**Kick-off: ship weather vane for roofs**

Architects and owners of old houses ask us for a weather vane that people in the street can enjoy and read. The product is a full-bodied, three-masted medieval ship that turns its bow into the wind above fixed letters N, E, S and W. We plan for 20 a year.

**What it must do**
- The ship turns freely all the way round, and starts to turn in a side wind of 3 m/s.
- The ship is at least 1.3 m long over its spars.
- The letters are at least 160 mm high, to be read from 40 m.
- Ship and letters look gold from the street.
- The letters can be set to true north on site, whichever way the mounting points face.

**Where it lives**
- It stands on an open roof, in rain, frost and sun, with condensation in any closed space.
- It takes gusts of 40 m/s from any side without lasting damage, and the ship cannot lift off.
- Nobody reaches it more often than once in five years, and nothing may need adjusting in between.
- For service, two people on a scaffold take the ship off with hand tools. What they lift weighs 40 kg at most.

**What it must fit**
- The roof steel takes four M12 studs on a 150 mm circle. The steel may be 1 degree out of level, but the vane must stand plumb.
- The building's lightning wire ends in a lug for an M8 screw.
- Everything stays within 0.9 m of the vertical axis, and within 2.5 m above the roof steel.

Construction, materials, processes and suppliers are open.

## Design

## What the wind asks

I size for 45 m/s, which gives 27% more force than the brief's 40 m/s. The dynamic pressure is 0.5 × 1.2 × 45² = 1,215 Pa; with a shape factor I take 1,500 Pa. Broadside on, that gives:

- hull and castles: 500 N, 220 mm above the keel and 50 mm behind the axis
- lateen sail: 210 N, 840 mm up and 470 mm behind
- masts, crow's nest, ladders and pennants: about 135 N, some 930 mm up

The light breeze is the opposite case. The turning moment at 45 m/s is 500 × 0.05 + 210 × 0.47 = 124 Nm. At 3 m/s it is 225 times smaller, 0.55 Nm, and all friction must stay well below that.

## Choosing how the ship turns

| Choice | Taken | Rejected, and why |
|---|---|---|
| Carrying the weight | One 20 mm ball on the tip of a fixed spindle | Flat bronze face on the 35 mm tip: at 40 kg, 392 N × 0.15 × 11.7 mm = 0.69 Nm, so 3 m/s would not turn it |
| Holding it upright | Two plain guides, 280 mm over their ends, inside the hull | An 80 mm bearing block under the keel: 412 Nm at the keel and 845 N sideways load its upper guide with 6 kN instead of 1.5 kN |
| Area behind the axis | Lateen set on the mizzen, square sails furled | Hull alone: 25 Nm in the storm, 0.11 Nm at 3 m/s, less than twice the friction |
| Hull skin | One formed sheet a side | Separate strips: 14 planks a side leave 13 long seams to keep tight |

The mainmast stands on the turning axis. The bowsprit then reaches 0.79 m ahead and the stern spar 0.72 m behind.

## One ball, two guides, two screws

The ball lies in a pocket in the spindle's tip and carries a hardened pad in the top plug. With 341 N on it, contact pressure is (6 × 341 × 110,000² / (π³ × 10²))^⅓ = 2,000 MPa. I expect the pad to yield from about 2,400 MPa. A 12 mm ball would give 2,800 MPa.

Plug and sleeve are bronze, with 0.4 mm clearance on the 35 mm stainless journal. The pivot tube between them opens only downward, and the sleeve's skirt sheds rain clear of the spindle.

Two M6 screws in the skirt reach 2.5 mm under a ring on the spindle. They run clear, and stop the ship after it lifts about 2 mm. With them out, the ship lifts straight off. Cones on spindle, sleeve and plug lead it back on.

## Balance, so that the guides stay idle

The tall stern is heavy. A 3.4 kg brass weight in the forecastle and a 2.3 kg one on the deck give about 20 Nm the other way. Without them the guides would carry some 70 N each, and 2 × 70 × 0.2 × 0.0175 = 0.49 Nm of friction would leave the light breeze almost nothing. Balanced, they share about 10 N in that breeze; I allow 15 N, which costs 0.05 Nm; the ball adds about 0.01 Nm. The deck weight sits to port, against the lateen, and is sawn to length on the finished ship.

## The post's narrowest place

The neck under the ring is 35 mm across. Its moment is 500 × 0.27 + 210 × 0.89 + 135 × 0.98 = 454 Nm, and its stress 454,000 / 4,209 = 108 MPa. The 2 mm fillets raise that to about 200 MPa, against a yield of 205 MPa for 316 stainless. A 30 mm neck would reach about 317 MPa, and still 250 MPa at 40 m/s. Below the neck the post grows to 42 and then 48 mm.

## A skeleton inside thin copper

Two keel plates and two half frames, all 3 mm brass, are pegged into the pivot tube. Tabs through the deck hold them square. The 1 mm copper sides are soldered to this skeleton. Four 12 mm ports empty the deck, and holes at the low points drain hull and globe.

## A compass that slides down the post

The hub rests on a cone of the spindle, and two screws in its collar hold north. Four arms plug into it, each with a set screw on a sunk flat that keeps its letter upright. A closed globe covers the hub; its drains admit the key. The plate below stands between nuts on the four studs, so the post can be set plumb.

## Making twenty a year

| Pieces | Material | Process, and what it asks |
|---|---|---|
| Hull sides | Copper 1 mm | Hammered into a hardwood form: no undercuts, soft radii |
| Deck, castles | Copper 1 mm | Laser, brake: one bend radius, open corners |
| Rails | Brass 1.5 mm | The same, then stress-relieved |
| Keel plates, frames, letters, ladders and other flat cut-outs | Brass sheet and plate | Laser: flat outlines |
| Lateen, pennants; furled sails | Brass; copper | Laser, rolls, hem: single curvature |
| Globe, crow's nest | Copper 1 mm | Spinning: round corners, a lap at the globe's seam |
| Pivot tube, mainmast, topmast, spars, yards | Brass tube and rod | Sawn, drilled: stock diameters |
| Foremast, mizzen, lateen's strut | Hard phosphor bronze | The same |
| Plug, sleeve, hub | Phosphor bronze | Turned: bores and seats in one chucking |
| Spindle, arms | 316 stainless | Turned; arms also milled |
| Flange, socket | 316 stainless | Laser; turned; welded to the spindle |
| Mast cap, knobs, eyes, sail pad; weights | Free-cutting brass | Turned; sawn and drilled |
| Thrust pad | 420 stainless | Turned, hardened, ground |

Ball, studs, screws, nuts, washers and letter pins are bought. Ship, globe and letters are gilded.

## Heat first, balance last

1. Braze plug, sleeve, keel plates and frames to the pivot tube, then foremast and mizzen.
2. Soft-solder transom, deck, mainmast and hull sides. The lower heat leaves masts and sails hard.
3. Add castles, forward weight, rails, spars, sails and rigging.
4. Bond in the thrust pad, then fit the deck weight.
5. On the roof: post, compass, ball, ship, two screws.

## Check against the brief

| Target | Verdict |
|---|---|
| Free all round | Met: 16 mm between skirt and globe, 1 mm between keeper screws and neck |
| Starts at 3 m/s | Met by calculation: 0.55 Nm against about 0.06 Nm; cold grease to be tested |
| Ship 1.3 m or longer | Met: 1.51 m |
| Letters 160 mm | Met: the E is the smallest, 184 mm; reading from 40 m to be tested |
| Gold look | Met by gilding; its wear to be tested |
| Set to north | Met: the hub turns through 360° on the post; its screws' grip in a gust is still to be worked out |
| Gust of 40 m/s | Post met, about 160 MPa at the fillet against 205; stern castle's corners and fore rail open, see below; thin pieces and seams to be tested |
| No lift-off | Met: keeper screws; even 845 N upward would bend them to only 140 MPa of their 205 |
| Five years untouched, in rain, frost and condensation | To be tested |
| 40 kg, hand tools | Met: 35 kg with solder; two screws, then a 321 mm lift to clear the ball |
| Studs, level, M8 lug | Met: four holes on 150 mm; 1 degree takes 2.6 mm of the 11.7 mm of stud above the nuts; tapped M8 hole |
| 0.9 m radius, 2.5 m height | Met: 0.79 m; 2.18 m from the studs' lower ends |

These weak spots stay open:

- At 45 m/s the neck's fillet has almost no margin; the bar should be certified well above 205 MPa.
- The lateen yard and the shanks of its eyes are estimated at 200 to 225 MPa, with brass taken at 250; the order must guarantee that yield.
- Small points at the corners of the copper stern castle may pass copper's 150 MPa; they need soldered doublers or thicker sheet.
- The fore rail, which holds the mainstay, relies partly on the shroud ladders; I must work out its share, and stiffen it if it falls short.
- Figurehead and lantern are flat cut-outs, and look thin from ahead.

design.py (build123d, millimetres) builds the pieces and their assembly, and ends with product, the parts list, where each made piece names the folder of its shop programs. Its other words: bodies: what moves as one, the first standing still; joins: how the copies of a body hold; joints: a tree, each at 0 in the pose drawn; holds_by: the pair that keeps a setting, or hand, or load; cables: drawn only; order: each copy with the way it comes from, and how far; show: about six seconds of the product at work; stands: false if it is held, hung or bolted down; mounted: what a wall, door or bench holds; yearly: how many are made in a year; spec: the ratings, loads, sizes and flows of such a product. Part 1 of 2:

FILE: design.py
"""Ship weather vane: a gilded copper carrack that turns on one ball above a fixed globe with four lettered arms."""
from functools import cache
from math import asin, cos, degrees, dist, radians, sin, sqrt, tan

from build123d import *


UP = (Align.CENTER, Align.CENTER, Align.MIN)
DOWN = (Align.CENTER, Align.CENTER, Align.MAX)
FIT, CUT, PLAY = 0.1, 0.25, 0.4  # room on a diameter or across a slot: machined; laser-cut or raw tube; spun, welded or painted
COPPER, BRASS, PLATE = 1, 1.5, 3  # sheet thicknesses
BEND_R = 1.5

# Post and mounting; heights from the tips of the anchor bolts
GLOBE_Z, KEEL_Z = 520, 690
FLANGE_D, FLANGE_T, BOLT_PCD, BOLT_HOLE, EARTH_R = 190, 12, 150, 13.5, 70  # four M12 bolts on PCD 150
FLANGE_VENT, ANCHOR_L, WASHER_T, NUT_H = 8, 100, 2.5, 10.8  # the flange stands between nuts, which set the post plumb
POST_Z, SOCKET_D, SOCKET_H = 75, 76, 80
POST_D, JOURNAL_D = 48, 35
STEP_D, SEAT_Z, SEAT_H = 42, GLOBE_Z - 23, 3  # the hub rests on a 45 degree cone
NECK_Z, NECK_R = (KEEL_Z - 50, KEEL_Z - 17), 2
RING_T, RING_CONE = 4, 6  # the retaining ring above the neck
TIP_Z, TIP_CHAMFER, LEAD_IN = KEEL_Z + 279, 4, 3
BALL_D, POCKET_D, POCKET_DEPTH, DRILL_POINT = 20, 20.5, 15, 140  # the ball lies in a drilled pocket
BALL_Z = TIP_Z - POCKET_DEPTH + BALL_D / 2 / sin(radians(DRILL_POINT / 2))

# Compass; heights from the centre of the globe
SOUTH = 19  # heading of the S arm
GLOBE_R, GLOBE_FLAT = 120, 38
GLOBE_LAP, GLOBE_DRAIN, GLOBE_MOUTH = (12, 22), 8, STEP_D + 2  # seam, drains and top hole
COLLAR_D, COLLAR_END, COLLAR_SCREW = 64, -140, -129
HUB_D, HUB_H, HUB_NECK = 100, 32, 70
HUB_SEAT = -round(sqrt((GLOBE_R - 2 * COPPER) ** 2 - GLOBE_FLAT ** 2))
ARM_D, ARM_TO, ARM_HOLE = 14, 518, 15.5
ARM_FROM, ARM_CHAMFER, ARM_SCREW = 24, 1, 42
ARM_FLAT, NOTCH_W = 5.5, 8  # a set screw on this sunk flat keeps the arm in and its letter upright
LETTER_T, TANG_L, TANG_H, PIN_D, PIN_AT = 5, 22, 13, 3, 11  # slot and pin

# Bearing; from here on heights are from the bottom of the keel, and the bow points to +x
GUIDE_D = JOURNAL_D + 0.4
TUBE_D, TUBE_WALL, TUBE_Z = 45, 2, (-3, 262)
SPIGOT_D, SPIGOT_L, MAST_STEP = TUBE_D - 2 * TUBE_WALL - CUT, 25, 50
SKIRT_D, SKIRT_END, SKIRT_ROUND = 66, -36, 10
SKIRT_BORE, SKIRT_TOP, LIFT = STEP_D + 2, -8, 2
KEEPER_L, KEEPER_HEAD, KEEPER_SUNK = 14, 13.44, 0.5  # two ISO 10642 M6 screws, whose tips run clear under the ring
KEEPER_Z = NECK_Z[1] - KEEL_Z - LIFT - 6 / 2
THRUST_D, THRUST_T = 30, 5
CEILING_Z, PLUG_TOP, PLUG_MOUTH = BALL_Z + BALL_D / 2 - KEEL_Z, 297, 2

# Hull ribs: keel end (x, z), top end (x, z), half beam
RIBS = [((-485, 245), (-485, 470), 85, 0.3), ((-400, 172), (-385, 440), 102, 0.3), ((-300, 97), (-270, 412), 116, 0.24),
        ((-160, 30), (-140, 385), 127, 0.16), ((0, 8), (0, 365), 131, 0.13), ((150, 30), (110, 362), 127, 0.14),
        ((290, 98), (200, 375), 112, 0.17), ((390, 192), (265, 400), 86, 0.2), ((452, 300), (305, 435), 66, 0.25),
        ((488, 420), (325, 480), 50, 0.3)]
PLANKS, SOLDER_FLANGE, PLANK_GAP = 14, 8, 0.3
LAP_W, LAP_H = 0.012, 0.003  # the step between two planks, as shares of the girth
TRANSOM_X, TRANSOM_Z = -470, 232
SHEER_AFT = [(-153, 317), (-90, 278), (0, 263), (70, 266), (132, 279)]
SHEER_FORE = [(165, 252), (206, 254), (249, 277), (289, 307)]
TIMBERHEAD = (286, 332)
DRAIN_D, DRAINS = 5, [(-42, 16), (42, 16)]
STEM = [(129, 16), (249, 63), (330, 119), (410, 205), (452, 276), (476, 335)]
SKEG = [(-113, 10), (-233, 51), (-314, 98), (-394, 148), (-434, 162)]
RUDDER = [(-466, 168), (-482, 215), (-491, 265), (-478, 308)]
FIGURE = [(476, 335), (486, 331), (505, 356), (537, 368), (541, 384), (554, 398), (567, 422), (561, 440), (545, 435), (534, 415), (490, 392)]
FIGURE_T = 8
LIGHTENING_D, FRAME_HOLE, STERN_HOLES = 70, (76, 150), [(-170, 125), (-255, 165), (-335, 215), (-410, 270), (-385, 350)]
DECK_Z, DECK_X = 227, (-198, 350)
FREEING_D, FREEING_X = 12, (-170, 290)  # rain leaves the deck through ports in the sides
PEG_W, PEG_HOLE, PEG_Z = 4, 5.2, (70, 190)  # keel plates and frames are pegged into the pivot tube
TAB, STEM_TAB, STERN_TAB, FRAME_TAB = (20, 3), 200, -150, 90  # their tabs in the deck hold them square
HORN = (10, 50, 117)  # the bowsprit's step on the stem plate: from, to ahead of the foremast, and top
CHANNEL_X, CHANNEL_Y, CHANNEL_Z = (-102, 90), 158, 240

# Castles. A tier: floor from, to; half width aft, fore; height; outward lean of aft, side and fore walls
CASTLE_RISE = 6
STERN_AT, BOW_AT = (-498, 412), (346, 372)
LOWER_TIER = (0, 302, 103, 103, 72, (17, 0, -10))
UPPER_TIER = (-35, 293, 107, 107, 84, (19, 0, -16))
POOP_RAIL = (-68, 274, 111, 111, 50, (15, 0, -15))
FORECASTLE = (0, 136, 78, 36, 64, (-6, 5, 30))
FORE_RAIL = (3, 184, 87, 36, 48, (-6, 0, 6))
SCUPPER = 24  # at the wide end of a tapered floor, which clears the brake's punch
BAY, BALUSTER, BALUSTER_BELLY, SILL, HANDRAIL = 33, 5, (10, 20), 6, 5
WALE_D, WALE_L, WALES = 6, 318, [(-36, 9), (-48, 44)]  # start and height on the upper tier
WELL, WELL_X = (190, 170, 10), 95  # it lightens the upper tier's floor
WEIGHT, WEIGHT_X, WEIGHT_BOLT, WEIGHT_TAP = (60, 112, 60), 37.5, 28, 14  # in the forecastle
TRIM_L, TRIM_AT, TRIM_STUD = 78, (315, 20), 18  # on the open deck, to port against the lateen

# Masts and spars: heel (x, z), rake from upright, length, diameter
MAIN_D, MAIN_WALL, NEST_Z = 25, 2, 1008
MAST_SPIGOT, VENT_D, VENT_AT = MAIN_D - 2 * MAIN_WALL - CUT, 3, MAST_STEP + 2
CAP_D, CAP_T, CAP_H, TOP_D, TOP_SOCKET, TOP_Z = 40, 6, 45, 15, 40, 1480
NEST_D, NEST_H, NEST_RIM, NEST_BEND, NEST_DRAIN = (80, 116), 136, 132, 4, 28
NEST_HOLES, NEST_COUNT = [(58, 20), (87, 22), (115, 22)], 10  # height and diameter of each row of openings
FOREMAST = ((418, 310), 4, 826, 12)
MIZZEN = ((-265, 320), -10, 786, 14)
BOWSPRIT = ((446, 389), 58, 402, 10)
STERN_SPAR = ((-499, 573.5), -76.5, 231, 6)
MAIN_KNOB, SMALL_KNOB, KNOB_SOCKET, KNOB_CHAMFER = (26, 18), (20, 16), 9, 2
EYE_D, EYE_ROUND, EYE_SHANK, EYE_REACH, EYE_END = 16, 3, 8, 22, 30.5  # the last two from the mast's axis
LADDER_FOOT, LADDER_HEAD, LADDER_Y, LADDER_TOP, SHROUDS, RATLINES, WEB = 122, 20, 140, 974, 4, 26, 2
SHROUD_PIN, SHROUD_PIN_Z = (6, 36), 964  # the ladders hang on it

# Yards: diameter, length, place along the mast; furled sails: length of each half, drop, swags
MAIN_YARD, FORE_YARD, SPRIT_YARD = (8, 700, 940), (6, 480, 566), (5, 250, 208)
MAIN_FURL, FORE_FURL, SPRIT_FURL = (310, 55, 3), (210, 42, 3), (100, 26, 2)
LATEEN_YARD, LATEEN_SLOPE, LATEEN_SLING = (8, 892, 627), 37, 479  # the mizzen's eye stands 479 from the yard's foot
LEECH = [(880, -6), (653, -222), (553, -401)]  # along the yard, and away from it
FOOT = [LEECH[-1], (495, -310), (370, -199), (200, -91), (54, -6)]
WIRE_D = 2
BACKSTAY_AT = 35  # the mizzen's stay is made fast amidships on the stern spar, whose heel is soldered to the poop's floor
STRUT_D, STRUT_L, STRUT_AT = 7, 58, 440  # from the mizzen to a pad on the lateen
PAD_D, PAD_T, PAD_BOSS, PAD_H, PAD_ROUND = 40, 2, 14, 14, 3
# Sails and pennants: thickness, start angle; then the flat before, radius and angle of each roll
BILLOW = (2, 17, [(22, 450, -10), (48, 560, -28)])
PENNANT_WAVE = (BRASS, -8, [(10, 300, 22), (4, 25, -38), (4, 145, 40)])
MAIN_PENNANT_Z, FORE_PENNANT_AT = 1378, 786

STERN = Pos(STERN_AT[0], 0, STERN_AT[1]) * Rot(0, CASTLE_RISE, 0)
UPPER = STERN * Pos(0, 0, LOWER_TIER[4])
POOP = UPPER * Pos(0, 0, UPPER_TIER[4])
BOW = Pos(BOW_AT[0], 0, BOW_AT[1]) * Rot(0, -CASTLE_RISE, 0)
FOREDECK = BOW * Pos(0, 0, FORECASTLE[4])
SIDE = Plane.XZ  # the ship's centre plane


def on(spar, along=0):
    """The place on a mast or spar, so far from its heel."""
    (x, z), rake = spar[:2]
    return Pos(x, 0, z) * Rot(0, rake, 0) * Pos(0, 0, along)


def stern_floor(x):
    return x, STERN_AT[1] - (x - STERN_AT[0]) * tan(radians(CASTLE_RISE))


def bow_floor(x):
    return x, BOW_AT[1] + (x - BOW_AT[0]) * tan(radians(CASTLE_RISE))


# ---------------------------------------------------------------- post and compass

def make_flange():
    with BuildPart() as p:
        Cylinder(FLANGE_D / 2, FLANGE_T, align=UP)
        with PolarLocations(BOLT_PCD / 2, 4, 45):
            Hole(BOLT_HOLE / 2)
        with Locations((EARTH_R, 0)):
            Hole(8 / 2)  # M8 for the building's lightning wire
        Hole(FLANGE_VENT / 2)
    return p.part


def make_socket():
    with BuildPart() as p:
        Cylinder(SOCKET_D / 2, SOCKET_H, align=UP)
        Hole((POST_D + PLAY) / 2)
    return p.part


def make_spindle():
    """Post, seat for the hub, neck, retaining ring and journal; each step has a cone that leads compass and ship on."""
    post, step, journal, ring = POST_D / 2, STEP_D / 2, JOURNAL_D / 2, NECK_Z[1] + RING_T
    pocket = TIP_Z - POCKET_DEPTH + POCKET_D / 2 / tan(radians(DRILL_POINT / 2))
    with BuildPart() as p:
        with BuildSketch(SIDE.shift_origin((0, 0, -POST_Z))) as s:
            Polygon((0, POST_Z), (post, POST_Z), (post, SEAT_Z), (step, SEAT_Z + SEAT_H), (step, NECK_Z[0]), (journal, NECK_Z[0]),
                    (journal, NECK_Z[1]), (step, NECK_Z[1]), (step, ring), (journal, ring + RING_CONE), (journal, TIP_Z - TIP_CHAMFER),
                    (journal - TIP_CHAMFER, TIP_Z), (POCKET_D / 2, TIP_Z), (POCKET_D / 2, pocket), (0, TIP_Z - POCKET_DEPTH), align=None)
            fillet([v for v in s.vertices() if v.X == journal and v.Y in NECK_Z], NECK_R)
        revolve()
    return p.part


def make_hub():
    """Its weight rests on the spindle's cone; the collar's two screws only keep north."""
    with BuildPart() as p:
        Cylinder(HUB_D / 2, HUB_H)
        Cylinder(HUB_NECK / 2, -HUB_SEAT, align=DOWN)
        Cylinder(COLLAR_D / 2, -COLLAR_END, align=DOWN)
        Hole((STEP_D + PLAY) / 2)
        with Locations((0, 0, SEAT_Z - GLOBE_Z - PLAY / 2)):
            Cone((POST_D + PLAY) / 2, (STEP_D + PLAY) / 2, SEAT_H, align=UP, mode=Mode.SUBTRACT)
            Cylinder((POST_D + PLAY) / 2, -COLLAR_END, align=DOWN, mode=Mode.SUBTRACT)
        chamfer(p.edges().group_by(Axis.Z)[0].sort_by(SortBy.RADIUS)[0], LEAD_IN)
        for turn in (0, 90):
            Cylinder((ARM_D + FIT) / 2, 2 * HUB_D, rotation=(90, turn, 0), mode=Mode.SUBTRACT)
            with Locations(Pos(0, 0, COLLAR_SCREW) * Rot(0, 0, turn) * Rot(0, 90, 0)):
                Cylinder(6 / 2, COLLAR_D, align=UP, mode=Mode.SUBTRACT)  # M6
        with PolarLocations(ARM_SCREW, 4):
            Cylinder(6 / 2, HUB_H, align=DOWN, mode=Mode.SUBTRACT)  # M6
            Cylinder(6.6 / 2, HUB_H, align=UP, mode=Mode.SUBTRACT)  # the tap's way in
    return p.part


def globe_profile(radius, flat, rim):
    """The inside of a globe half, from its flat pole at z = -flat to its rim."""
    with BuildLine() as line:
        pole = sqrt(radius ** 2 - flat ** 2)
        Line((0, -flat), (pole, -flat))
        RadiusArc((pole, -flat), (sqrt(radius ** 2 - rim ** 2), rim), -radius)
    return line.wire()


LOWER_GLOBE = (GLOBE_R - 2 * COPPER - FIT / 2, -HUB_SEAT, GLOBE_LAP[1])
UPPER_GLOBE = (GLOBE_R - COPPER, GLOBE_R - 3 * COPPER, -GLOBE_LAP[0])
GLOBE_DRAINS = [Rot(0, 0, 90 * k) * Rot(0, 180 - degrees(asin(ARM_SCREW / (LOWER_GLOBE[0] + COPPER / 2))), 0) for k in range(4)]


def spun(profile, hole):
    with BuildPart() as p:
        with BuildSketch(SIDE):
            with BuildLine():
                outside = profile.offset_2d(COPPER, side=Side.RIGHT, closed=True)
                add(outside)
            make_face()
        revolve()
        Hole(hole / 2)
    return p.part


def make_lower_globe():
    """Each drain lies under an arm's set screw and lets a long key in, so the arms come off with the globe shut."""
    with BuildPart() as p:
        add(spun(globe_profile(*LOWER_GLOBE), COLLAR_D + PLAY))
        for turn in (0, 90):
            Cylinder(ARM_HOLE / 2, 3 * GLOBE_R, rotation=(90, turn, 0), mode=Mode.SUBTRACT)
        with Locations(GLOBE_DRAINS):
            Cylinder(GLOBE_DRAIN / 2, 2 * GLOBE_R, align=UP, mode=Mode.SUBTRACT)
    return p.part


def make_upper_globe():  # the caulk round the spindle is left out
    return spun(globe_profile(*UPPER_GLOBE), GLOBE_MOUTH)


def make_arm():
    with BuildPart() as p:
        Cylinder(ARM_D / 2, ARM_TO - ARM_FROM, align=DOWN)
        chamfer(p.edges().sort_by(Axis.Z)[0], ARM_CHAMFER)
        Box(ARM_D, LETTER_T + CUT, 2 * (TANG_L + CUT), mode=Mode.SUBTRACT)
        with Locations((0, 0, -PIN_AT)):
            Cylinder((PIN_D + FIT) / 2, ARM_D, rotation=(90, 0, 0), mode=Mode.SUBTRACT)
        with Locations((ARM_FLAT + ARM_D / 2, 0, ARM_SCREW - ARM_TO)):
            Box(ARM_D, ARM_D, NOTCH_W, mode=Mode.SUBTRACT)
    return p.part


def letter(outline, reach, out=0):
    """A letter that stands out from the end of its arm, along x, with a tang that reaches into it."""
    with BuildPart() as p:
        with BuildSketch():
            make_face((Pos(out, 0) * outline.wire()).edges())
            with Locations((-TANG_L, 0)):
                Rectangle(TANG_L + out + reach, TANG_H, align=(Align.MIN, Align.CENTER))
            with Locations((-PIN_AT, 0)):
                Circle((PIN_D + FIT) / 2, mode=Mode.SUBTRACT)
        extrude(amount=LETTER_T)
    return p.part


def make_letter_n():
    with BuildLine() as n:
        Polyline((131, 87), (13, -46), (13, 82), (32, 89), (32, 92), (-20, 92), (-20, 89), (1, 82), (1, -102), (5, -102), (132, 52),
                 (132, -82), (113, -89), (113, -92), (166, -92), (166, -89), (144, -82), (144, 69))
        ThreePointArc((144, 69), (172, 84), (202, 71))
        Line((202, 71), (204, 74))
        ThreePointArc((204, 74), (169, 95), (131, 87))
    return letter(n, 6)


def make_letter_s():
    with BuildLine() as s:
        Spline((90, 88), (58, 97), (24, 82), (8, 48), (22, 10), (54, -18), (81, -48), (76, -76), (52, -87), (20, -78), (3, -52))
        Polyline((3, -52), (0, -52), (3, -82))
        Spline((3, -82), (28, -93), (58, -95), (91, -78), (102, -44), (86, -10), (52, 18), (27, 48), (35, 77), (60, 89), (80, 85), (93, 70))
        Polyline((93, 70), (96, 70), (90, 88))
    return letter(s, 42, 8)


def make_letter_e():
    with BuildLine() as e:
        Polyline((2, 82), (-18, 89), (-18, 92), (106, 92), (108, 58), (104, 58), (92, 82), (24, 82), (24, 5), (78, 5), (86, 22), (90, 22),
                 (90, -22), (86, -22), (78, -5), (24, -5), (24, -82), (100, -82), (120, -54), (124, -54), (114, -92), (-18, -92), (-18, -89), (2, -82), close=True)
    return letter(e, 8)


def make_letter_w():
    with BuildLine() as w:
        Polyline((-40, 92), (8, 92), (8, 89), (-6, 82), (31, -50), (61, 56), (55, 82), (40, 89), (40, 92), (88, 92), (88, 89), (73, 82),
                 (106, -50), (140, 82), (124, 89), (124, 92), (166, 92), (166, 89), (150, 82), (104, -98), (100, -98), (66, 36), (29, -98),
                 (25, -98), (-24, 82), (-40, 89), close=True)
    return letter(w, 10)


# ---------------------------------------------------------------- bearing

def make_sleeve():
    """The lower guide. Its skirt turns with the ship, sheds the rain and carries the keeper screws."""
    with BuildPart() as p:
        with Locations((0, 0, SKIRT_END)):
            Cylinder(SKIRT_D / 2, TUBE_Z[0] - SKIRT_END, align=UP)
        fillet(p.edges().sort_by(Axis.Z)[0], SKIRT_ROUND)
        with Locations((0, 0, TUBE_Z[0])):
            Cylinder(SPIGOT_D / 2, SPIGOT_L, align=UP)
        Hole(GUIDE_D / 2)
        with Locations((0, 0, SKIRT_TOP)):
            Cylinder(SKIRT_BORE / 2, -SKIRT_END, align=DOWN, mode=Mode.SUBTRACT)
            Cone(GUIDE_D / 2 + LEAD_IN, GUIDE_D / 2, LEAD_IN, align=UP, mode=Mode.SUBTRACT)
        with Locations(KEEPERS):
            CounterSinkHole(6 / 2, KEEPER_HEAD / 2 + KEEPER_SUNK, SKIRT_D / 2, 90)  # M6
    return p.part


def make_plug():
    head = PLUG_TOP - TUBE_Z[1]
    with BuildPart() as p:
        Cylinder(SPIGOT_D / 2, SPIGOT_L, align=DOWN)
        Cylinder(TUBE_D / 2, head, align=UP)
        Cylinder(MAST_SPIGOT / 2, head + MAST_STEP, align=UP)
        with Locations((0, 0, CEILING_Z - TUBE_Z[1])):
            Cylinder(GUIDE_D / 2, head + SPIGOT_L, align=DOWN, mode=Mode.SUBTRACT)
            Cylinder(THRUST_D / 2, THRUST_T, align=UP, mode=Mode.SUBTRACT)
        chamfer(p.edges().group_by(Axis.Z)[0].sort_by(SortBy.RADIUS)[0], PLUG_MOUTH)
    return p.part


def make_thrust_pad():
    """Hardened, to ride on the ball. It is bonded in through the pivot tube when all soldering is done."""
    return rod(THRUST_D - 2 * FIT, THRUST_T)


def rod(d, length, wall=0, holes=()):
    """Sawn rod or tube along z; holes across y: the diameter of what goes in, and the height."""
    with BuildPart() as p:
        Cylinder(d / 2, length, align=UP)
        if wall:
            Hole(d / 2 - wall)
        for size, height in holes:
            with Locations((0, 0, height)):
                Cylinder((size + FIT) / 2, 2 * d, rotation=(90, 0, 0), mode=Mode.SUBTRACT)
    return p.part


def make_pivot_tube():
    with BuildPart() as p:
        add(rod(TUBE_D, TUBE_Z[1] - TUBE_Z[0], TUBE_WALL))
        with Locations([Pos(0, 0, z - TUBE_Z[0]) * way for z in PEG_Z for way in (OUT, ACROSS)]):
            Cylinder(PEG_HOLE / 2, 2 * TUBE_D, mode=Mode.SUBTRACT)
    return p.part


# ---------------------------------------------------------------- hull

def rib_points(rib, off):
    """A rib of the port side, off outside its inner face: the solder flange along the keel, a hollow, then lapped planks."""
    (x0, z0), (x1, z1), half, rise = rib
    up = Vector(x1 - x0, 0, z1 - z0)
    frame, high = Plane((x0, (PLATE + FIT) / 2, z0), up, up.cross(Vector(0, 1, 0))), up.length
    poles = [(SOLDER_FLANGE * k / 2, 0) for k in range(4)] + [(SOLDER_FLANGE + rise * high, 0.95 * half), (high / 2, 1.32 * half), (high, 0.76 * half)]
    curve = Edge.make_bspline(poles, [0, 0, 0, 0, 0.02, 0.04, 0.06, 1, 1, 1, 1], 3)
    hollow = [k * SOLDER_FLANGE / curve.length for k in (0, 1, 1.5, 2, 3)]
    seams = [hollow[-1] + (1 - hollow[-1]) * k / PLANKS for k in range(1, PLANKS)]
    marks = [(at, 0) for at in hollow] + [mark for at in seams for mark in ((at, 0), (at + LAP_W, LAP_H * curve.length))] + [(1, 0)]
    return [frame.from_local_coords(curve @ at + (curve % at).rotate(Axis.Z, 90) * (off + proud)) for at, proud in marks]


def planking():
    """The port side before it is trimmed."""
    return Solid.make_loft([Wire.make_polygon(rib_points(rib, 0) + rib_points(rib, COPPER)[::-1]) for rib in RIBS])


@cache
def hull_body(off):
    """All that lies between the two sides, grown by off."""
    ribs = [rib_points(rib, off) for rib in RIBS]
    return Solid.make_loft([Wire.make_polygon(rib + [(q.X, -q.Y, q.Z) for q in rib[::-1]]) for rib in ribs])


def hull_section(plane, off=-PLANK_GAP):
    return plane.to_local_coords(hull_body(off).intersect(plane).face())


def window(left, low, right, top):
    return Face(Wire.make_polygon([(left, low), (right, low), (right, top), (left, top)]))


def hull_outline():
    aft, fore = stern_floor(DECK_X[0] + 2), bow_floor(DECK_X[1] - 2)
    with BuildSketch() as s:
        with BuildLine():
            Polyline(fore, bow_floor(500), (500, 0), (TRANSOM_X, 0), stern_floor(TRANSOM_X), aft)
            Spline(aft, *SHEER_AFT)
            Line(SHEER_AFT[-1], SHEER_FORE[0])
            Spline(*SHEER_FORE, fore)
        make_face()
        with Locations(TIMBERHEAD):
            Circle(6)
            Rectangle(5, 35, align=(Align.CENTER, Align.MAX))
    return s.sketch

def hull_drains():
    """Place, way out and diameter of the deck's freeing ports, and of the drains for what condenses in the closed hull."""
    rays = [(Axis((x, CHANNEL_Y, DECK_Z + COPPER + FREEING_D / 2), (0, -1, 0)), FREEING_D) for x in FREEING_X]
    rays += [(Axis((x, y, 0), (0, 0, 1)), DRAIN_D) for x, y in DRAINS]
    return [(*min(hull_body(COPPER).find_intersection_points(ray), key=lambda hit: (hit[0] - ray.position).length), d) for ray, d in rays]


@cache
def make_port_side():
    with BuildPart() as p:
        add(planking())
        with BuildSketch(SIDE):
            add(hull_outline())
        extrude(amount=-2 * CHANNEL_Y, mode=Mode.INTERSECT)
        Cylinder((TUBE_D + CUT) / 2, DECK_Z, mode=Mode.SUBTRACT)
        for at, out, d in hull_drains():
            with Locations(Plane(at, z_dir=out)):
                Cylinder(d / 2, 8 * COPPER, mode=Mode.SUBTRACT)
    return p.part


def make_starboard_side():
    return mirror(make_port_side(), SIDE)


def mast_step(spar):
    """The slot in a keel plate that holds the heel of a mast or spar."""
    return Pos(spar[0]) * Rot(0, 0, -spar[1]) * Rectangle(spar[3] + CUT, 100, align=(Align.CENTER, Align.MIN), mode=Mode.PRIVATE)


def lugs(tab):
    """A keel plate's or frame's pegs for the pivot tube, and its tab for the deck."""
    root = TUBE_D / 2 if tab > 0 else -TUBE_D / 2
    return [*[Pos(root, z) * Face.make_rect(2 * TUBE_WALL, PEG_W) for z in PEG_Z], Pos(tab, DECK_Z) * Face.make_rect(TAB[0], 2 * TAB[1])]


def make_stem_plate():
    root, bulkhead = TUBE_D / 2, DECK_X[1] + PLATE
    with BuildPart() as p:
        with BuildSketch():
            with BuildLine():
                Spline((root, 0), *STEM)
                Polyline(*FIGURE, bow_floor(FIGURE[-1][0] - 4), bow_floor(bulkhead), (bulkhead, DECK_Z), (root, DECK_Z), (root, 0))
            make_face()
            add(lugs(STEM_TAB))
            add(Pos(FOREMAST[0]) * Rot(0, 0, -FOREMAST[1]) * window(HORN[0], HORN[2] / 2, *HORN[1:]))
            add([mast_step(FOREMAST), mast_step(BOWSPRIT)], mode=Mode.SUBTRACT)
        extrude(amount=PLATE)
    return p.part


def make_stern_plate():
    root, bulkhead, post = -TUBE_D / 2, DECK_X[0] - PLATE, TRANSOM_X - BRASS - CUT
    with BuildPart() as p:
        with BuildSketch():
            with BuildLine():
                Spline((root, 0), *SKEG)
                Line(SKEG[-1], RUDDER[0])
                Spline(*RUDDER)
                Polyline(RUDDER[-1], (post, RUDDER[-1][1]), (post, TRANSOM_Z), (TRANSOM_X, TRANSOM_Z), stern_floor(TRANSOM_X),
                         stern_floor(bulkhead), (bulkhead, DECK_Z), (root, DECK_Z), (root, 0))
            make_face()
            add(lugs(STERN_TAB))
            add(mast_step(MIZZEN), mode=Mode.SUBTRACT)
            with Locations(STERN_HOLES):
                Circle(LIGHTENING_D / 2, mode=Mode.SUBTRACT)
        extrude(amount=PLATE)
    return p.part


def make_frame():
    """It takes the wind's heeling moment from a side to the pivot tube. The side is dressed onto its tinned edge and sweated from outside."""
    with BuildPart() as p:
        with BuildSketch():
            add(hull_section(Plane.YZ, -FIT))
            add(window(TUBE_D / 2, 0, CHANNEL_Y, DECK_Z), mode=Mode.INTERSECT)
            add(lugs(FRAME_TAB))
            with Locations(FRAME_HOLE):
                Circle(LIGHTENING_D / 2, mode=Mode.SUBTRACT)
        extrude(amount=PLATE)
    return p.part


def make_transom():
    with BuildPart() as p:
        with BuildSketch():
            add(hull_section(Plane.YZ.offset(TRANSOM_X), COPPER + 2))
            add(window(-CHANNEL_Y, TRANSOM_Z, CHANNEL_Y, stern_floor(TRANSOM_X)[1]), mode=Mode.INTERSECT)
        extrude(amount=BRASS)
    return p.part


def make_channel():
    """The ledge that the shrouds stand on; its inner edge follows the planks."""
    aft, fore = CHANNEL_X
    with BuildPart() as p:
        with BuildSketch():
            Polygon((aft, LADDER_Y - 40), (fore, LADDER_Y - 40), (fore - 20, CHANNEL_Y), (aft + 20, CHANNEL_Y), align=None)
            add(hull_section(Plane.XY.offset(CHANNEL_Z + PLATE / 2), COPPER + PLANK_GAP), mode=Mode.SUBTRACT)
        extrude(amount=PLATE)
    return p.part


def make_figurehead():
    with BuildPart() as p:
        with BuildSketch() as s:
            Polygon(*FIGURE, align=None)
            fillet(s.vertices().filter_by_position(Axis.X, 500, 600), 8)
        extrude(amount=FIGURE_T)
    return p.part


# ---------------------------------------------------------------- folded sheet: deck, castles, rails

def edge_place(a, b):
    """x along a floor's edge, y outward."""
    return Plane(a, Vector(b) - Vector(a), (0, 0, 1)).location


def fold(t, angle):
    return Pos(0, 0, t + BEND_R) * Rot(angle, 0, 0) * Pos(0, 0, -t - BEND_R)


def folded(t, floor, walls):
    """A floor with walls folded up from its edges. A wall: from, to (clockwise), angle, outline."""
    with BuildPart() as p:
        extrude(floor, t, dir=(0, 0, 1))
        for a, b, angle, outline in walls:
            edge = edge_place(a, b)
            root = Face(Wire.make_polygon([a, b, (*b, t), (*a, t)]))
            revolve(root, Axis((*a, t + BEND_R), edge.x_axis.direction), angle)
            add(edge * fold(t, angle) * Solid.extrude(outline.face(), (0, 0, t)))
    return p.part


def deck_sheet():
    """The waist deck, with a bulkhead folded up at each end."""
    reach = BEND_R + COPPER
    aft, fore = DECK_X[0] + reach, DECK_X[1] - reach
    with BuildSketch() as floor:
        add(hull_section(Plane.XY.offset(DECK_Z + COPPER / 2)))
        add(window(aft, -CHANNEL_Y, fore, CHANNEL_Y), mode=Mode.INTERSECT)
        Circle((TUBE_D + CUT) / 2, mode=Mode.SUBTRACT)
        with Locations((STEM_TAB, 0), (STERN_TAB, 0), *PolarLocations(FRAME_TAB, 2, 90).local_locations):
            Rectangle(TAB[0] + CUT, PLATE + CUT, mode=Mode.SUBTRACT)
        with Locations(TRIM_STUDS):
            Circle((6 + CUT) / 2, mode=Mode.SUBTRACT)
    walls = []
    for x, way, castle in ((aft, -1, stern_floor), (fore, 1, bow_floor)):
        half = floor.edges().sort_by(Axis.X)[-(way > 0)].length / 2 - PLATE
        with BuildSketch() as bulkhead:
            add(hull_section(Plane.YZ.offset(x + way * (reach - COPPER / 2))))
            add(window(-CHANNEL_Y, DECK_Z + reach, CHANNEL_Y, castle(x + way * BEND_R)[1]), mode=Mode.INTERSECT)
        walls.append(((x, way * half), (x, -way * half), 90, Pos(half, -DECK_Z - reach) * bulkhead.sketch))
    return COPPER, floor.sketch, walls


def tier_walls(tier, t):
    """Aft, port, fore and starboard wall: from, to, angle, the place of its inner face, its slant height."""
    aft, fore, half_aft, half_fore, height, (lean_aft, lean_side, lean_fore) = tier
    corners, walls = [(aft, -half_aft), (aft, half_aft), (fore, half_fore), (fore, -half_fore)], []
    for a, b, lean in zip(corners, corners[1:] + corners[:1], (lean_aft, lean_side, lean_fore, lean_side)):
        outer = edge_place(a, b) * fold(t, 90 - lean)
        inner = outer * Pos(0, 0, t)
        walls.append((a, b, 90 - lean, inner, (height - max(outer.position.Z, inner.position.Z)) / cos(radians(lean))))
    return walls


def tier_sheet(tier, t, place, mast, rail=False):
    """A castle tier or rail: a floor with a hole for its mast, and four leaning walls. Rain leaves at the corners."""
    sides, walls = tier_walls(tier, t), []
    with BuildSketch() as floor:
        Polygon(*[side[0] for side in sides[::-1]], align=None)
        with Locations(Plane.XY.offset(t / 2).intersect((place.inverse() * on(mast)).z_axis) - Vector(0, 0, t / 2)):
            SlotOverall(mast[3] + 1.5, mast[3] + CUT, mode=Mode.SUBTRACT)
    for k, (a, b, angle, face, high) in enumerate(sides):
        length, top = dist(a, b), (face * Pos(0, high)).x_axis
        left, right = [Plane(face).to_local_coords(Plane(sides[(k + n) % 4][3]).offset(2 * FIT).intersect(top)).X for n in (-1, 1)]
        with BuildSketch() as wall:
            Polygon((0, 0), (length, 0), (right, high), (left, high), align=None)
            if rail:
                add(openings(length, left, right, high, odd=k % 2 == 0), mode=Mode.SUBTRACT)
        slit = SCUPPER * (k == 0 and tier[3] < tier[2])
        walls.append(((a[0], a[1] + slit), (b[0], b[1] - slit), angle, Pos(-slit, 0) * wall.sketch))
    return t, floor.sketch, walls


def rail_top(place, rail, side, share=0.5):
    """A point on top of a handrail."""
    a, b, angle, face, high = tier_walls(rail, BRASS)[side]
    return (place * face * Pos(share * dist(a, b), high, -BRASS / 2)).position


def openings(length, left, right, high, odd):
    """The gaps between a rail's balusters."""
    bays = 2 * int(length / BAY / 2) + 1 if odd else round(length / BAY)
    posts = [Edge.make_line((BALUSTER / 2 + (length - BALUSTER) * k / bays, 0), (left + BALUSTER / 2 + (right - left - BALUSTER) * k / bays, high)) for k in range(bays + 1)]
    low, top, half = SILL / high, 1 - HANDRAIL / high, Vector(BALUSTER / 2, 0)
    with BuildSketch(mode=Mode.PRIVATE) as s:
        for a, b in zip(posts, posts[1:]):
            Polygon(a @ low + half, b @ low - half, b @ top - half, a @ top + half, align=None)
        for post in posts[1:-1]:
            with Locations(post @ 0.5):
                Ellipse(BALUSTER_BELLY[1] / 2, BALUSTER_BELLY[0] / 2, rotation=Vector(1, 0).get_signed_angle(post % 0, Vector(0, 0, 1)), mode=Mode.SUBTRACT)
    return s.sketch


def lower_tier_sheet():
    return tier_sheet(LOWER_TIER, COPPER, STERN, MIZZEN)


def upper_tier_sheet():
    t, floor, walls = tier_sheet(UPPER_TIER, COPPER, UPPER, MIZZEN)
    return t, floor - Pos(WELL_X, 0) * RectangleRounded(*WELL), walls


def hawse(wall, t, place, spar):
    """The wall with a close hole for a spar that passes through it aslant, and a rim round the hole."""
    a, b, angle, outline = wall
    middle = Plane(place * edge_place(a, b) * fold(t, angle) * Pos(0, 0, t / 2))
    at = middle.to_local_coords(middle.intersect(on(spar).z_axis))
    slant, width = radians(middle.z_dir.get_angle(-on(spar).z_axis.direction)), spar[3] + PLAY
    with BuildSketch() as s:
        add(outline)
        with Locations((at.X, at.Y)):
            Circle(spar[3] / 2 + SILL - 1)
            Ellipse(width / 2, (width / cos(slant) + t * tan(slant)) / 2, mode=Mode.SUBTRACT)
    return a, b, angle, s.sketch


def poop_rail_sheet():
    t, floor, walls = tier_sheet(POOP_RAIL, BRASS, POOP, MIZZEN, rail=True)
    walls[0] = hawse(walls[0], t, POOP, STERN_SPAR)
    return t, floor, walls


def fore_rail_sheet():
    return tier_sheet(FORE_RAIL, BRASS, FOREDECK, FOREMAST, rail=True)


def forecastle_sheet():
    t, floor, walls = tier_sheet(FORECASTLE, COPPER, BOW, FOREMAST)
    walls[2] = hawse(walls[2], t, BOW, BOWSPRIT)
    aft, fore = [Plane.XY.offset(t / 2).intersect((BOW.inverse() * on(FOREMAST) * Pos(x, 0)).z_axis).X for x in HORN[:2]]
    horn = window(aft - CUT, -(PLATE + CUT) / 2, fore + CUT, (PLATE + CUT) / 2)
    return t, floor - [horn, *[Pos(WEIGHT_X, y) * Circle(6.6 / 2) for y in (-WEIGHT_BOLT, WEIGHT_BOLT)]], walls


def make_deck():
    return folded(*deck_sheet())


def make_lower_tier():
    return folded(*lower_tier_sheet())


def make_upper_tier():
    return folded(*upper_tier_sheet())


def make_poop_rail():
    return folded(*poop_rail_sheet())


def make_forecastle():
    return folded(*forecastle_sheet())


def make_fore_rail():
    return folded(*fore_rail_sheet())


def make_wale():
    return rod(WALE_D, WALE_L)


def make_counterweight():
    with BuildPart() as p:
        Box(*WEIGHT, align=UP)
        with Locations((0, -WEIGHT_BOLT), (0, WEIGHT_BOLT)):
            Cylinder(6 / 2, WEIGHT_TAP, align=UP, mode=Mode.SUBTRACT)  # M6
    return p.part


def make_trim_weight():
    """It goes on last, and is sawn to the length that balances the finished ship on a test spindle."""
    with BuildPart() as p:
        Box(WEIGHT[0], TRIM_L, WEIGHT[2], align=UP)
        with Locations((-TRIM_STUD, 0), (TRIM_STUD, 0)):
            Hole(6.6 / 2)
    return p.part


def make_lantern():
    with BuildPart() as p:
        with BuildSketch():
            Polygon((0, -8), (5, -8), (5, 6), (3, 10), (3, 30), (12, 34), (20, 68), (22, 71), (10, 81), (2, 84), (1.5, 100), (0, 100), align=None)
            Polygon((0, 37), (9, 37), (16, 67), (0, 67), align=None, mode=Mode.SUBTRACT)
            Polygon((0, 70), (17, 70), (9, 78), (0, 81), align=None, mode=Mode.SUBTRACT)
            mirror(about=Plane.YZ)
            Rectangle(BRASS + CUT, 12, rotation=POOP_RAIL[5][0] - CASTLE_RISE, align=(Align.CENTER, Align.MAX), mode=Mode.SUBTRACT)
        extrude(amount=BRASS)
    return p.part


# ---------------------------------------------------------------- masts and spars

def make_mainmast():
    with BuildPart() as p:
        add(rod(MAIN_D, NEST_Z - CAP_T - PLUG_TOP, MAIN_WALL, [(SHROUD_PIN[0], SHROUD_PIN_Z - PLUG_TOP), (EYE_SHANK, TACK_Z - PLUG_TOP)]))
        with Locations(Pos(0, 0, MAIN_YARD[2] - PLUG_TOP) * OUT):
            Cylinder((EYE_SHANK + FIT) / 2, 2 * MAIN_D, mode=Mode.SUBTRACT)
        with Locations(Pos(0, 0, VENT_AT) * OUT):
            Cylinder(VENT_D / 2, MAIN_D, align=DOWN, mode=Mode.SUBTRACT)
    return p.part


def make_mast_cap():
    with BuildPart() as p:
        Cylinder(CAP_D / 2, CAP_T, align=DOWN)
        Cylinder(MAST_SPIGOT / 2, CAP_T + SPIGOT_L, align=DOWN)
        Cylinder(MAIN_D / 2, CAP_H, align=UP)
        with Locations((0, 0, CAP_H)):
            Hole((TOP_D + FIT) / 2, TOP_SOCKET)
    return p.part


def nest_profile():
    """The inside of the crow's nest."""
    with BuildLine() as line:
        FilletPolyline((0, COPPER), (NEST_D[0] / 2, COPPER), (NEST_D[1] / 2, NEST_H), (NEST_RIM / 2, NEST_H), radius=NEST_BEND)
    return line.wire()


def nest_holes():
    """Each opening's place on the wall, looking outward, and its diameter."""
    flare = (NEST_D[1] - NEST_D[0]) / 2 / (NEST_H - COPPER)
    return [(Rot(0, 0, 360 * k / NEST_COUNT) * Plane((NEST_D[0] / 2 + flare * z, 0, z), z_dir=(1, 0, -flare)).location, d)
            for z, d in NEST_HOLES for k in range(NEST_COUNT)]


def make_crows_nest():
    with BuildPart() as p:
        add(spun(nest_profile(), MAIN_D + PLAY))
        add([place * Solid.make_cylinder(d / 2, 8, Plane.XY.offset(-5)) for place, d in nest_holes()], mode=Mode.SUBTRACT)
        with Locations((NEST_DRAIN, 0, 2 * COPPER)):
            Hole(DRAIN_D / 2, 3 * COPPER)
    return p.part


TOP_HEEL = NEST_Z + CAP_H - TOP_SOCKET


def make_topmast():
    return rod(TOP_D, TOP_Z - TOP_HEEL)


def make_foremast():
    return rod(FOREMAST[3], FOREMAST[2], holes=[FORE_YARD[::2]])


def make_mizzen():
    with BuildPart() as p:
        add(rod(MIZZEN[3], MIZZEN[2], holes=[(EYE_SHANK, LATEEN_YARD[2])]))
        with Locations(on(MIZZEN).inverse() * STRUT):
            Cylinder((STRUT_D + FIT) / 2, 2 * MIZZEN[3], mode=Mode.SUBTRACT)
    return p.part


def make_bowsprit():
    return rod(BOWSPRIT[3], BOWSPRIT[2], holes=[SPRIT_YARD[::2]])


def make_stern_spar():
    return rod(STERN_SPAR[3], STERN_SPAR[2])


def make_main_yard():
    return rod(*MAIN_YARD[:2])


def make_fore_yard():
    return rod(*FORE_YARD[:2])


def make_sprit_yard():
    return rod(*SPRIT_YARD[:2])


def make_lateen_yard():
    return rod(*LATEEN_YARD[:2])


def make_sail_strut():
    return rod(STRUT_D, STRUT_L)


def make_sail_pad():
    """It spreads the strut's force over the back of the lateen."""
    with BuildPart() as p:
        Cylinder(PAD_D / 2, PAD_T, align=UP)
        Cylinder(PAD_BOSS / 2, PAD_H, align=UP)
        fillet(p.edges().filter_by_position(Axis.Z, PAD_T, PAD_T).sort_by(SortBy.RADIUS)[0], PAD_ROUND)
        with Locations((0, 0, PAD_H)):
            Hole((STRUT_D + FIT) / 2, PAD_H - PAD_T)
    return p.part


def make_shroud_pin():
    return rod(*SHROUD_PIN)


def knob(d, height, mast):
    with BuildPart() as p:
        with Locations((0, 0, -KNOB_SOCKET)):
            Cylinder(d / 2, height, align=UP)
            fillet(p.edges().sort_by(Axis.Z)[-1], height / 2)
            chamfer(p.edges().sort_by(Axis.Z)[0], KNOB_CHAMFER)
        Cylinder((mast + FIT) / 2, KNOB_SOCKET, align=DOWN, mode=Mode.SUBTRACT)
    return p.part


def make_main_knob():
    return knob(*MAIN_KNOB, TOP_D)


def make_fore_knob():
    return knob(*SMALL_KNOB, FOREMAST[3])


def make_mizzen_knob():
    return knob(*SMALL_KNOB, MIZZEN[3])


def eye(mast):  # its shank goes right through the mast
    with BuildPart() as p:
        Cylinder(EYE_D / 2, EYE_END - mast / 2, align=UP)
        fillet(p.edges().sort_by(Axis.Z)[-1], EYE_ROUND)
        Cylinder(EYE_SHANK / 2, mast, align=DOWN)
        with Locations((0, 0, EYE_REACH - mast / 2)):
            Cylinder((MAIN_YARD[0] + FIT) / 2, EYE_D, rotation=(90, 0, 0), mode=Mode.SUBTRACT)
    return p.part


def make_main_eye():
    return eye(MAIN_D)


def make_mizzen_eye():
    return eye(MIZZEN[3])


LADDER = Vector(0, MAIN_D / 2 - LADDER_Y, LADDER_TOP - CHANNEL_Z - PLATE)


def make_ladder():
    high = LADDER.length
    pin = high * (SHROUD_PIN_Z - CHANNEL_Z - PLATE) / LADDER.Z

    def across(k, v):
        return (k / (SHROUDS - 1) - 0.5) * (LADDER_FOOT + (LADDER_HEAD - LADDER_FOOT) * v / high - WEB)
    levels = [6 + 21 * k for k in range(RATLINES + 1)] + [pin - 8]
    with BuildPart() as p:
        with BuildSketch():
            Polygon((-LADDER_FOOT / 2, 0), (LADDER_FOOT / 2, 0), (LADDER_HEAD / 2, high), (-LADDER_HEAD / 2, high), align=None)
            add([Face(Wire.make_polygon([(across(k, low) + WEB / 2, low), (across(k + 1, low) - WEB / 2, low),
                                         (across(k + 1, top) - WEB / 2, top - WEB), (across(k, top) + WEB / 2, top - WEB)]))
                 for low, top in zip(levels, levels[1:]) for k in range(SHROUDS - 1)], mode=Mode.SUBTRACT)
            with Locations((0, pin)):
                SlotOverall(SHROUD_PIN[0] + 1, SHROUD_PIN[0] + CUT, rotation=90, mode=Mode.SUBTRACT)
        extrude(amount=BRASS)
    return p.part


# ---------------------------------------------------------------- sails and pennants

def cloth_section(d, t, start, rolls):
    """The middle of a sail's sheet: a hem over a rod of diameter d, then rolls. It hangs toward -y."""
    radius = (d + FIT + t) / 2
    with BuildLine() as line:
        tip = Vector(-radius, 0).rotate(Axis.Z, start)
        up = Vector(0, 1).rotate(Axis.Z, start)
        last = JernArc(tip, up, radius, -180)
        for flat, *roll in rolls:
            last = Line(last @ 1, last @ 1 + (last % 1) * flat)
            last = JernArc(last @ 1, last % 1, *roll)
        Line(last @ 1, last @ 1 + (last % 1) * 20)
    return line.wire()


def cloth(d, shape, outline):
    """A sail or pennant on a rod along z; outline: u along the rod, v away from it."""
    with BuildPart() as p:
        with BuildSketch():
            trace(cloth_section(d, *shape), shape[0])
        extrude(amount=1000, both=True)
        with BuildSketch(Plane((0, 0, 0), (0, 0, 1), (-1, 0, 0))):
            add(outline)
        extrude(amount=100, both=True, mode=Mode.INTERSECT)
    return p.part


def lateen_cloth():
    head, tack, hem = LEECH[0], FOOT[-1], LATEEN_YARD[0]
    with BuildSketch() as s:
        with BuildLine():
            ThreePointArc(*LEECH)
            Spline(*FOOT)
            Polyline(tack, (tack[0], hem), (head[0], hem), head)
        make_face()
        with Locations((LATEEN_SLING, 0)):
            RectangleRounded(EYE_D + 2, 2 * EYE_D + 2, 7, mode=Mode.SUBTRACT)
    return LATEEN_YARD[0], BILLOW, s.sketch


def furl_cloth(yard, length, drop, swags):
    """Half a square sail, brailed up in swags."""
    ties = [(length * (k / swags - 0.5), -drop / 3) for k in range(swags + 1)]
    with BuildSketch() as s:
        with BuildLine():
            for a, b in zip(ties, ties[1:]):
                SagittaArc(a, b, -drop * 2 / 3)
            Polyline(ties[-1], (length / 2, yard[0]), (-length / 2, yard[0]), ties[0])
        make_face()
    return yard[0], (COPPER, 20, [(5, 1.2 * drop, -42)]), s.sketch


def main_furl_cloth():
    return furl_cloth(MAIN_YARD, *MAIN_FURL)


def fore_furl_cloth():
    return furl_cloth(FORE_YARD, *FORE_FURL)


def sprit_furl_cloth():
    return furl_cloth(SPRIT_YARD, *SPRIT_FURL)


def main_pennant_cloth():
    with BuildSketch() as s:
        Polygon((-32, TOP_D), (-32, -90), (-38, -140), (-30, -162), (-58, -248), (-7, -198), (12, -245), (34, -188), (39, -140), (30, -136), (32, TOP_D), align=None)
    return TOP_D, PENNANT_WAVE, s.sketch


def fore_pennant_cloth():
    with BuildSketch() as s:
        Polygon((-16, FOREMAST[3]), (-16, -10), (-25, -130), (-15, -135), (-22, -195), (-38, -248), (-34, -248), (-13, -195), (-2, -130), (-8, -124), (16, -10), (16, FOREMAST[3]), align=None)
    return FOREMAST[3], PENNANT_WAVE, s.sketch


def make_lateen():
    return cloth(*lateen_cloth())


def make_main_furl():
    return cloth(*main_furl_cloth())


def make_fore_furl():
    return cloth(*fore_furl_cloth())


def make_sprit_furl():
    return cloth(*sprit_furl_cloth())

def make_main_pennant():
    return cloth(*main_pennant_cloth())


def make_fore_pennant():
    return cloth(*fore_pennant_cloth())


# ---------------------------------------------------------------- bought, to their standards

def make_ball():
    return Sphere(BALL_D / 2)


def make_set_screw(d, length):
    with BuildPart() as p:
        Cylinder(d / 2, length, align=DOWN)
        chamfer(p.edges().sort_by(Axis.Z)[0], 0.6)
        with BuildSketch():
            RegularPolygon(d / 4, 6, major_radius=False)
        extrude(amount=-d / 2, mode=Mode.SUBTRACT)
    return p.part


def make_keeper_screw():
    with BuildPart() as p:
        Cylinder(6 / 2, KEEPER_L, align=DOWN)
        chamfer(p.edges().sort_by(Axis.Z)[0], 0.6)
        Cone(0, KEEPER_HEAD / 2, KEEPER_HEAD / 2, align=DOWN)
        with BuildSketch():
            RegularPolygon(4 / 2, 6, major_radius=False)
        extrude(amount=-2.2, mode=Mode.SUBTRACT)
    return p.part


def make_hex(across, height, d, length=0):
    """A hexagon bolt, or with no length a nut."""
    with BuildPart() as p:
        with BuildSketch():
            RegularPolygon(across / 2, 6, major_radius=False)
        extrude(amount=height)
        if length:
            Cylinder(d / 2, length, align=DOWN)
        else:
            Hole(d / 2)
    return p.part


# ---------------------------------------------------------------- places

SHIP = Pos(0, 0, KEEL_Z)
COMPASS = Pos(0, 0, GLOBE_Z) * Rot(0, 0, SOUTH)
POINTS = [COMPASS * Rot(0, 0, 90 * k) for k in range(4)]  # S, E, N, W
OUT, ACROSS = Rot(0, 90, 0), Rot(90, 0, 0)  # z to +x; z to -y
KEEPERS = [Pos(0, 0, KEEPER_Z) * Rot(turn, 0, 0) * Pos(0, 0, SKIRT_D / 2) for turn in (90, -90)]
TRIM_STUDS = [(TRIM_AT[0] + x, TRIM_AT[1]) for x in (-TRIM_STUD, TRIM_STUD)]
SLING = on(MIZZEN, LATEEN_YARD[2]).position
TACK_Z = SLING.Z + SLING.X * tan(radians(LATEEN_SLOPE))  # where the lateen yard's foot lies in its eye on the mainmast
MAIN_EYE = Pos(MAIN_D / 2, 0, MAIN_YARD[2]) * OUT
TACK_EYE = Pos(0, -MAIN_D / 2, TACK_Z) * Rot(0, LATEEN_SLOPE + 90, 0) * ACROSS
MIZZEN_EYE = Pos(SLING.X, -MIZZEN[3] / 2, SLING.Z) * Rot(0, LATEEN_SLOPE + 90, 0) * ACROSS
MAIN_AT = Pos(EYE_REACH, 0, MAIN_YARD[2]) * ACROSS
FORE_AT = Pos(on(FOREMAST, FORE_YARD[2]).position) * ACROSS
SPRIT_AT = Pos(on(BOWSPRIT, SPRIT_YARD[2]).position) * ACROSS
LATEEN_AT = Pos(SLING.X, -EYE_REACH, SLING.Z) * Rot(0, LATEEN_SLOPE - 90, 0) * Rot(0, 0, -90) * Pos(0, 0, -LATEEN_SLING)
SAIL_FLAT = cloth_section(LATEEN_YARD[0], *BILLOW).order_edges()[3]  # between the lateen's two rolls, under the pad
SAIL_BACK = Plane(LATEEN_AT * Plane(SAIL_FLAT @ 0, z_dir=(SAIL_FLAT % 0).rotate(Axis.Z, -90)).location).offset(BILLOW[0] / 2)
STRUT = Plane(on(MIZZEN, STRUT_AT).position, z_dir=SAIL_BACK.z_dir).location
PAD = Pos(SAIL_BACK.intersect(STRUT.z_axis) - STRUT.position) * STRUT
SIDES = (Rot(0, 0, 0), Rot(0, 0, 180))


def upright(y):
    """A plate drawn in x and z, whose far face lies at y."""
    return SHIP * Pos(0, y, 0) * ACROSS


def furls(at, yard, furl):
    return [SHIP * at * Pos(0, 0, way * (yard[1] - furl[0] - 40) / 2) for way in (1, -1)]


if __name__ == "__main__":
    arm, pin, wale, main_eye = make_arm(), rod(PIN_D, 12), make_wale(), make_main_eye()
    bolt, nut, washer = Cylinder(12 / 2, ANCHOR_L, align=DOWN), make_hex(18, NUT_H, 12), rod(24, WASHER_T, 5.5)
    weight_bolt, trim_stud, trim_nut = make_hex(10, 4, 6, 12), make_hex(10, 4, 6, 70), make_hex(10, 5.2, 6)
    collar_screw, arm_screw, keeper_screw = make_set_screw(6, 8), make_set_screw(6, 10), make_keeper_screw()
    frame, channel, cheek, ladder = make_frame(), make_channel(), make_figurehead(), make_ladder()
    main_furl, fore_furl, sprit_furl = make_main_furl(), make_fore_furl(), make_sprit_furl()
    bolt_places = PolarLocations(BOLT_PCD / 2, 4, 45).locations
    clamps = [at * face for face in (Pos(0, 0, POST_Z - FLANGE_T) * Rot(180, 0, 0), Pos(0, 0, POST_Z)) for at in bolt_places]
    letters = [point * Pos(ARM_TO, LETTER_T / 2, 0) * ACROSS for point in POINTS]
    assembly = Compound(children=[
        Pos(0, 0, POST_Z - FLANGE_T) * make_flange(),  # Flange-1
        Pos(0, 0, POST_Z) * make_socket(),  # Socket-1
        *[at * Pos(0, 0, ANCHOR_L) * bolt for at in bolt_places],  # Anchor bolt
        *[at * washer for at in clamps],  # Washer
        *[at * Pos(0, 0, WASHER_T) * nut for at in clamps],  # Anchor nut
        Pos(EARTH_R, 0, POST_Z) * rod(16, 1.6, 3.8),  # Earth washer-1
        Pos(EARTH_R, 0, POST_Z + 1.6) * make_hex(13, 5.3, 8, 12),  # Earth screw-1
        Pos(0, 0, POST_Z) * make_spindle(),  # Spindle-1
        COMPASS * make_hub(),  # Hub-1
        *[point * Pos(POST_D / 2 + 8, 0, COLLAR_SCREW) * OUT * collar_screw for point in POINTS[:2]],  # Collar screw
        COMPASS * make_lower_globe(),  # Lower globe-1
        COMPASS * Rot(180, 0, 0) * make_upper_globe(),  # Upper globe-1
        *[point * Pos(ARM_TO, 0, 0) * OUT * arm for point in POINTS],  # Arm
        *[point * Pos(ARM_SCREW, 0, -ARM_FLAT - 10) * Rot(180, 0, 0) * arm_screw for point in POINTS],  # Arm screw
        *[point * Pos(ARM_TO - PIN_AT, 6, 0) * ACROSS * pin for point in POINTS],  # Letter pin
        letters[0] * make_letter_s(),  # Letter S-1
        letters[1] * make_letter_e(),  # Letter E-1
        letters[2] * make_letter_n(),  # Letter N-1
        letters[3] * make_letter_w(),  # Letter W-1
        Pos(0, 0, BALL_Z) * make_ball(),  # Ball-1
        SHIP * Pos(0, 0, TUBE_Z[0]) * make_pivot_tube(),  # Pivot tube-1
        SHIP * make_sleeve(),  # Guide sleeve-1
        *[SHIP * at * Pos(0, 0, -KEEPER_SUNK) * keeper_screw for at in KEEPERS],  # Keeper screw
        SHIP * Pos(0, 0, TUBE_Z[1]) * make_plug(),  # Top plug-1
        SHIP * Pos(0, 0, CEILING_Z) * make_thrust_pad(),  # Thrust pad-1
        upright(PLATE / 2) * make_stem_plate(),  # Stem plate-1
        upright(PLATE / 2) * make_stern_plate(),  # Stern plate-1
        *[SHIP * side * Plane.YZ.offset(-PLATE / 2).location * frame for side in SIDES],  # Frame
        SHIP * Plane.YZ.offset(TRANSOM_X - BRASS).location * make_transom(),  # Transom-1
        SHIP * Pos(0, 0, DECK_Z) * make_deck(),  # Deck-1
        SHIP * make_port_side(),  # Port side-1
        SHIP * make_starboard_side(),  # Starboard side-1
        *[SHIP * Pos(0, 0, CHANNEL_Z + PLATE / 2) * Rot(turn, 0, 0) * Pos(0, 0, -PLATE / 2) * channel for turn in (0, 180)],  # Channel
        *[upright(y) * cheek for y in (PLATE / 2 + FIGURE_T, -PLATE / 2)],  # Figurehead
        SHIP * STERN * make_lower_tier(),  # Lower tier-1
        SHIP * UPPER * make_upper_tier(),  # Upper tier-1
        SHIP * POOP * make_poop_rail(),  # Poop rail-1
        *[SHIP * UPPER * Pos(x, way * (UPPER_TIER[2] + BEND_R + COPPER + WALE_D / 2), z) * OUT * wale for way in (1, -1) for x, z in WALES],  # Wale
        Pos(rail_top(POOP, POOP_RAIL, 0)) * upright(BRASS / 2) * make_lantern(),  # Lantern-1
        SHIP * BOW * make_forecastle(),  # Forecastle-1
        SHIP * BOW * Pos(WEIGHT_X, 0, COPPER) * make_counterweight(),  # Counterweight-1
        *[SHIP * BOW * Pos(WEIGHT_X, y, 0) * Rot(180, 0, 0) * weight_bolt for y in (-WEIGHT_BOLT, WEIGHT_BOLT)],  # Weight bolt
        SHIP * Pos(*TRIM_AT, DECK_Z + COPPER) * make_trim_weight(),  # Trim weight-1
        *[SHIP * Pos(*at, DECK_Z) * Rot(180, 0, 0) * trim_stud for at in TRIM_STUDS],  # Trim stud
        *[SHIP * Pos(*at, DECK_Z + COPPER + WEIGHT[2]) * trim_nut for at in TRIM_STUDS],  # Trim nut
        SHIP * FOREDECK * make_fore_rail(),  # Fore rail-1
        SHIP * Pos(0, 0, PLUG_TOP) * make_mainmast(),  # Mainmast-1
        SHIP * Pos(0, 0, NEST_Z) * make_mast_cap(),  # Mast cap-1
        SHIP * Pos(0, 0, NEST_Z) * make_crows_nest(),  # Crows nest-1
        SHIP * Pos(0, 0, TOP_HEEL) * make_topmast(),  # Topmast-1
        SHIP * Pos(0, 0, TOP_Z) * make_main_knob(),  # Main knob-1
        SHIP * on(FOREMAST) * make_foremast(),  # Foremast-1
        SHIP * on(MIZZEN) * make_mizzen(),  # Mizzen-1
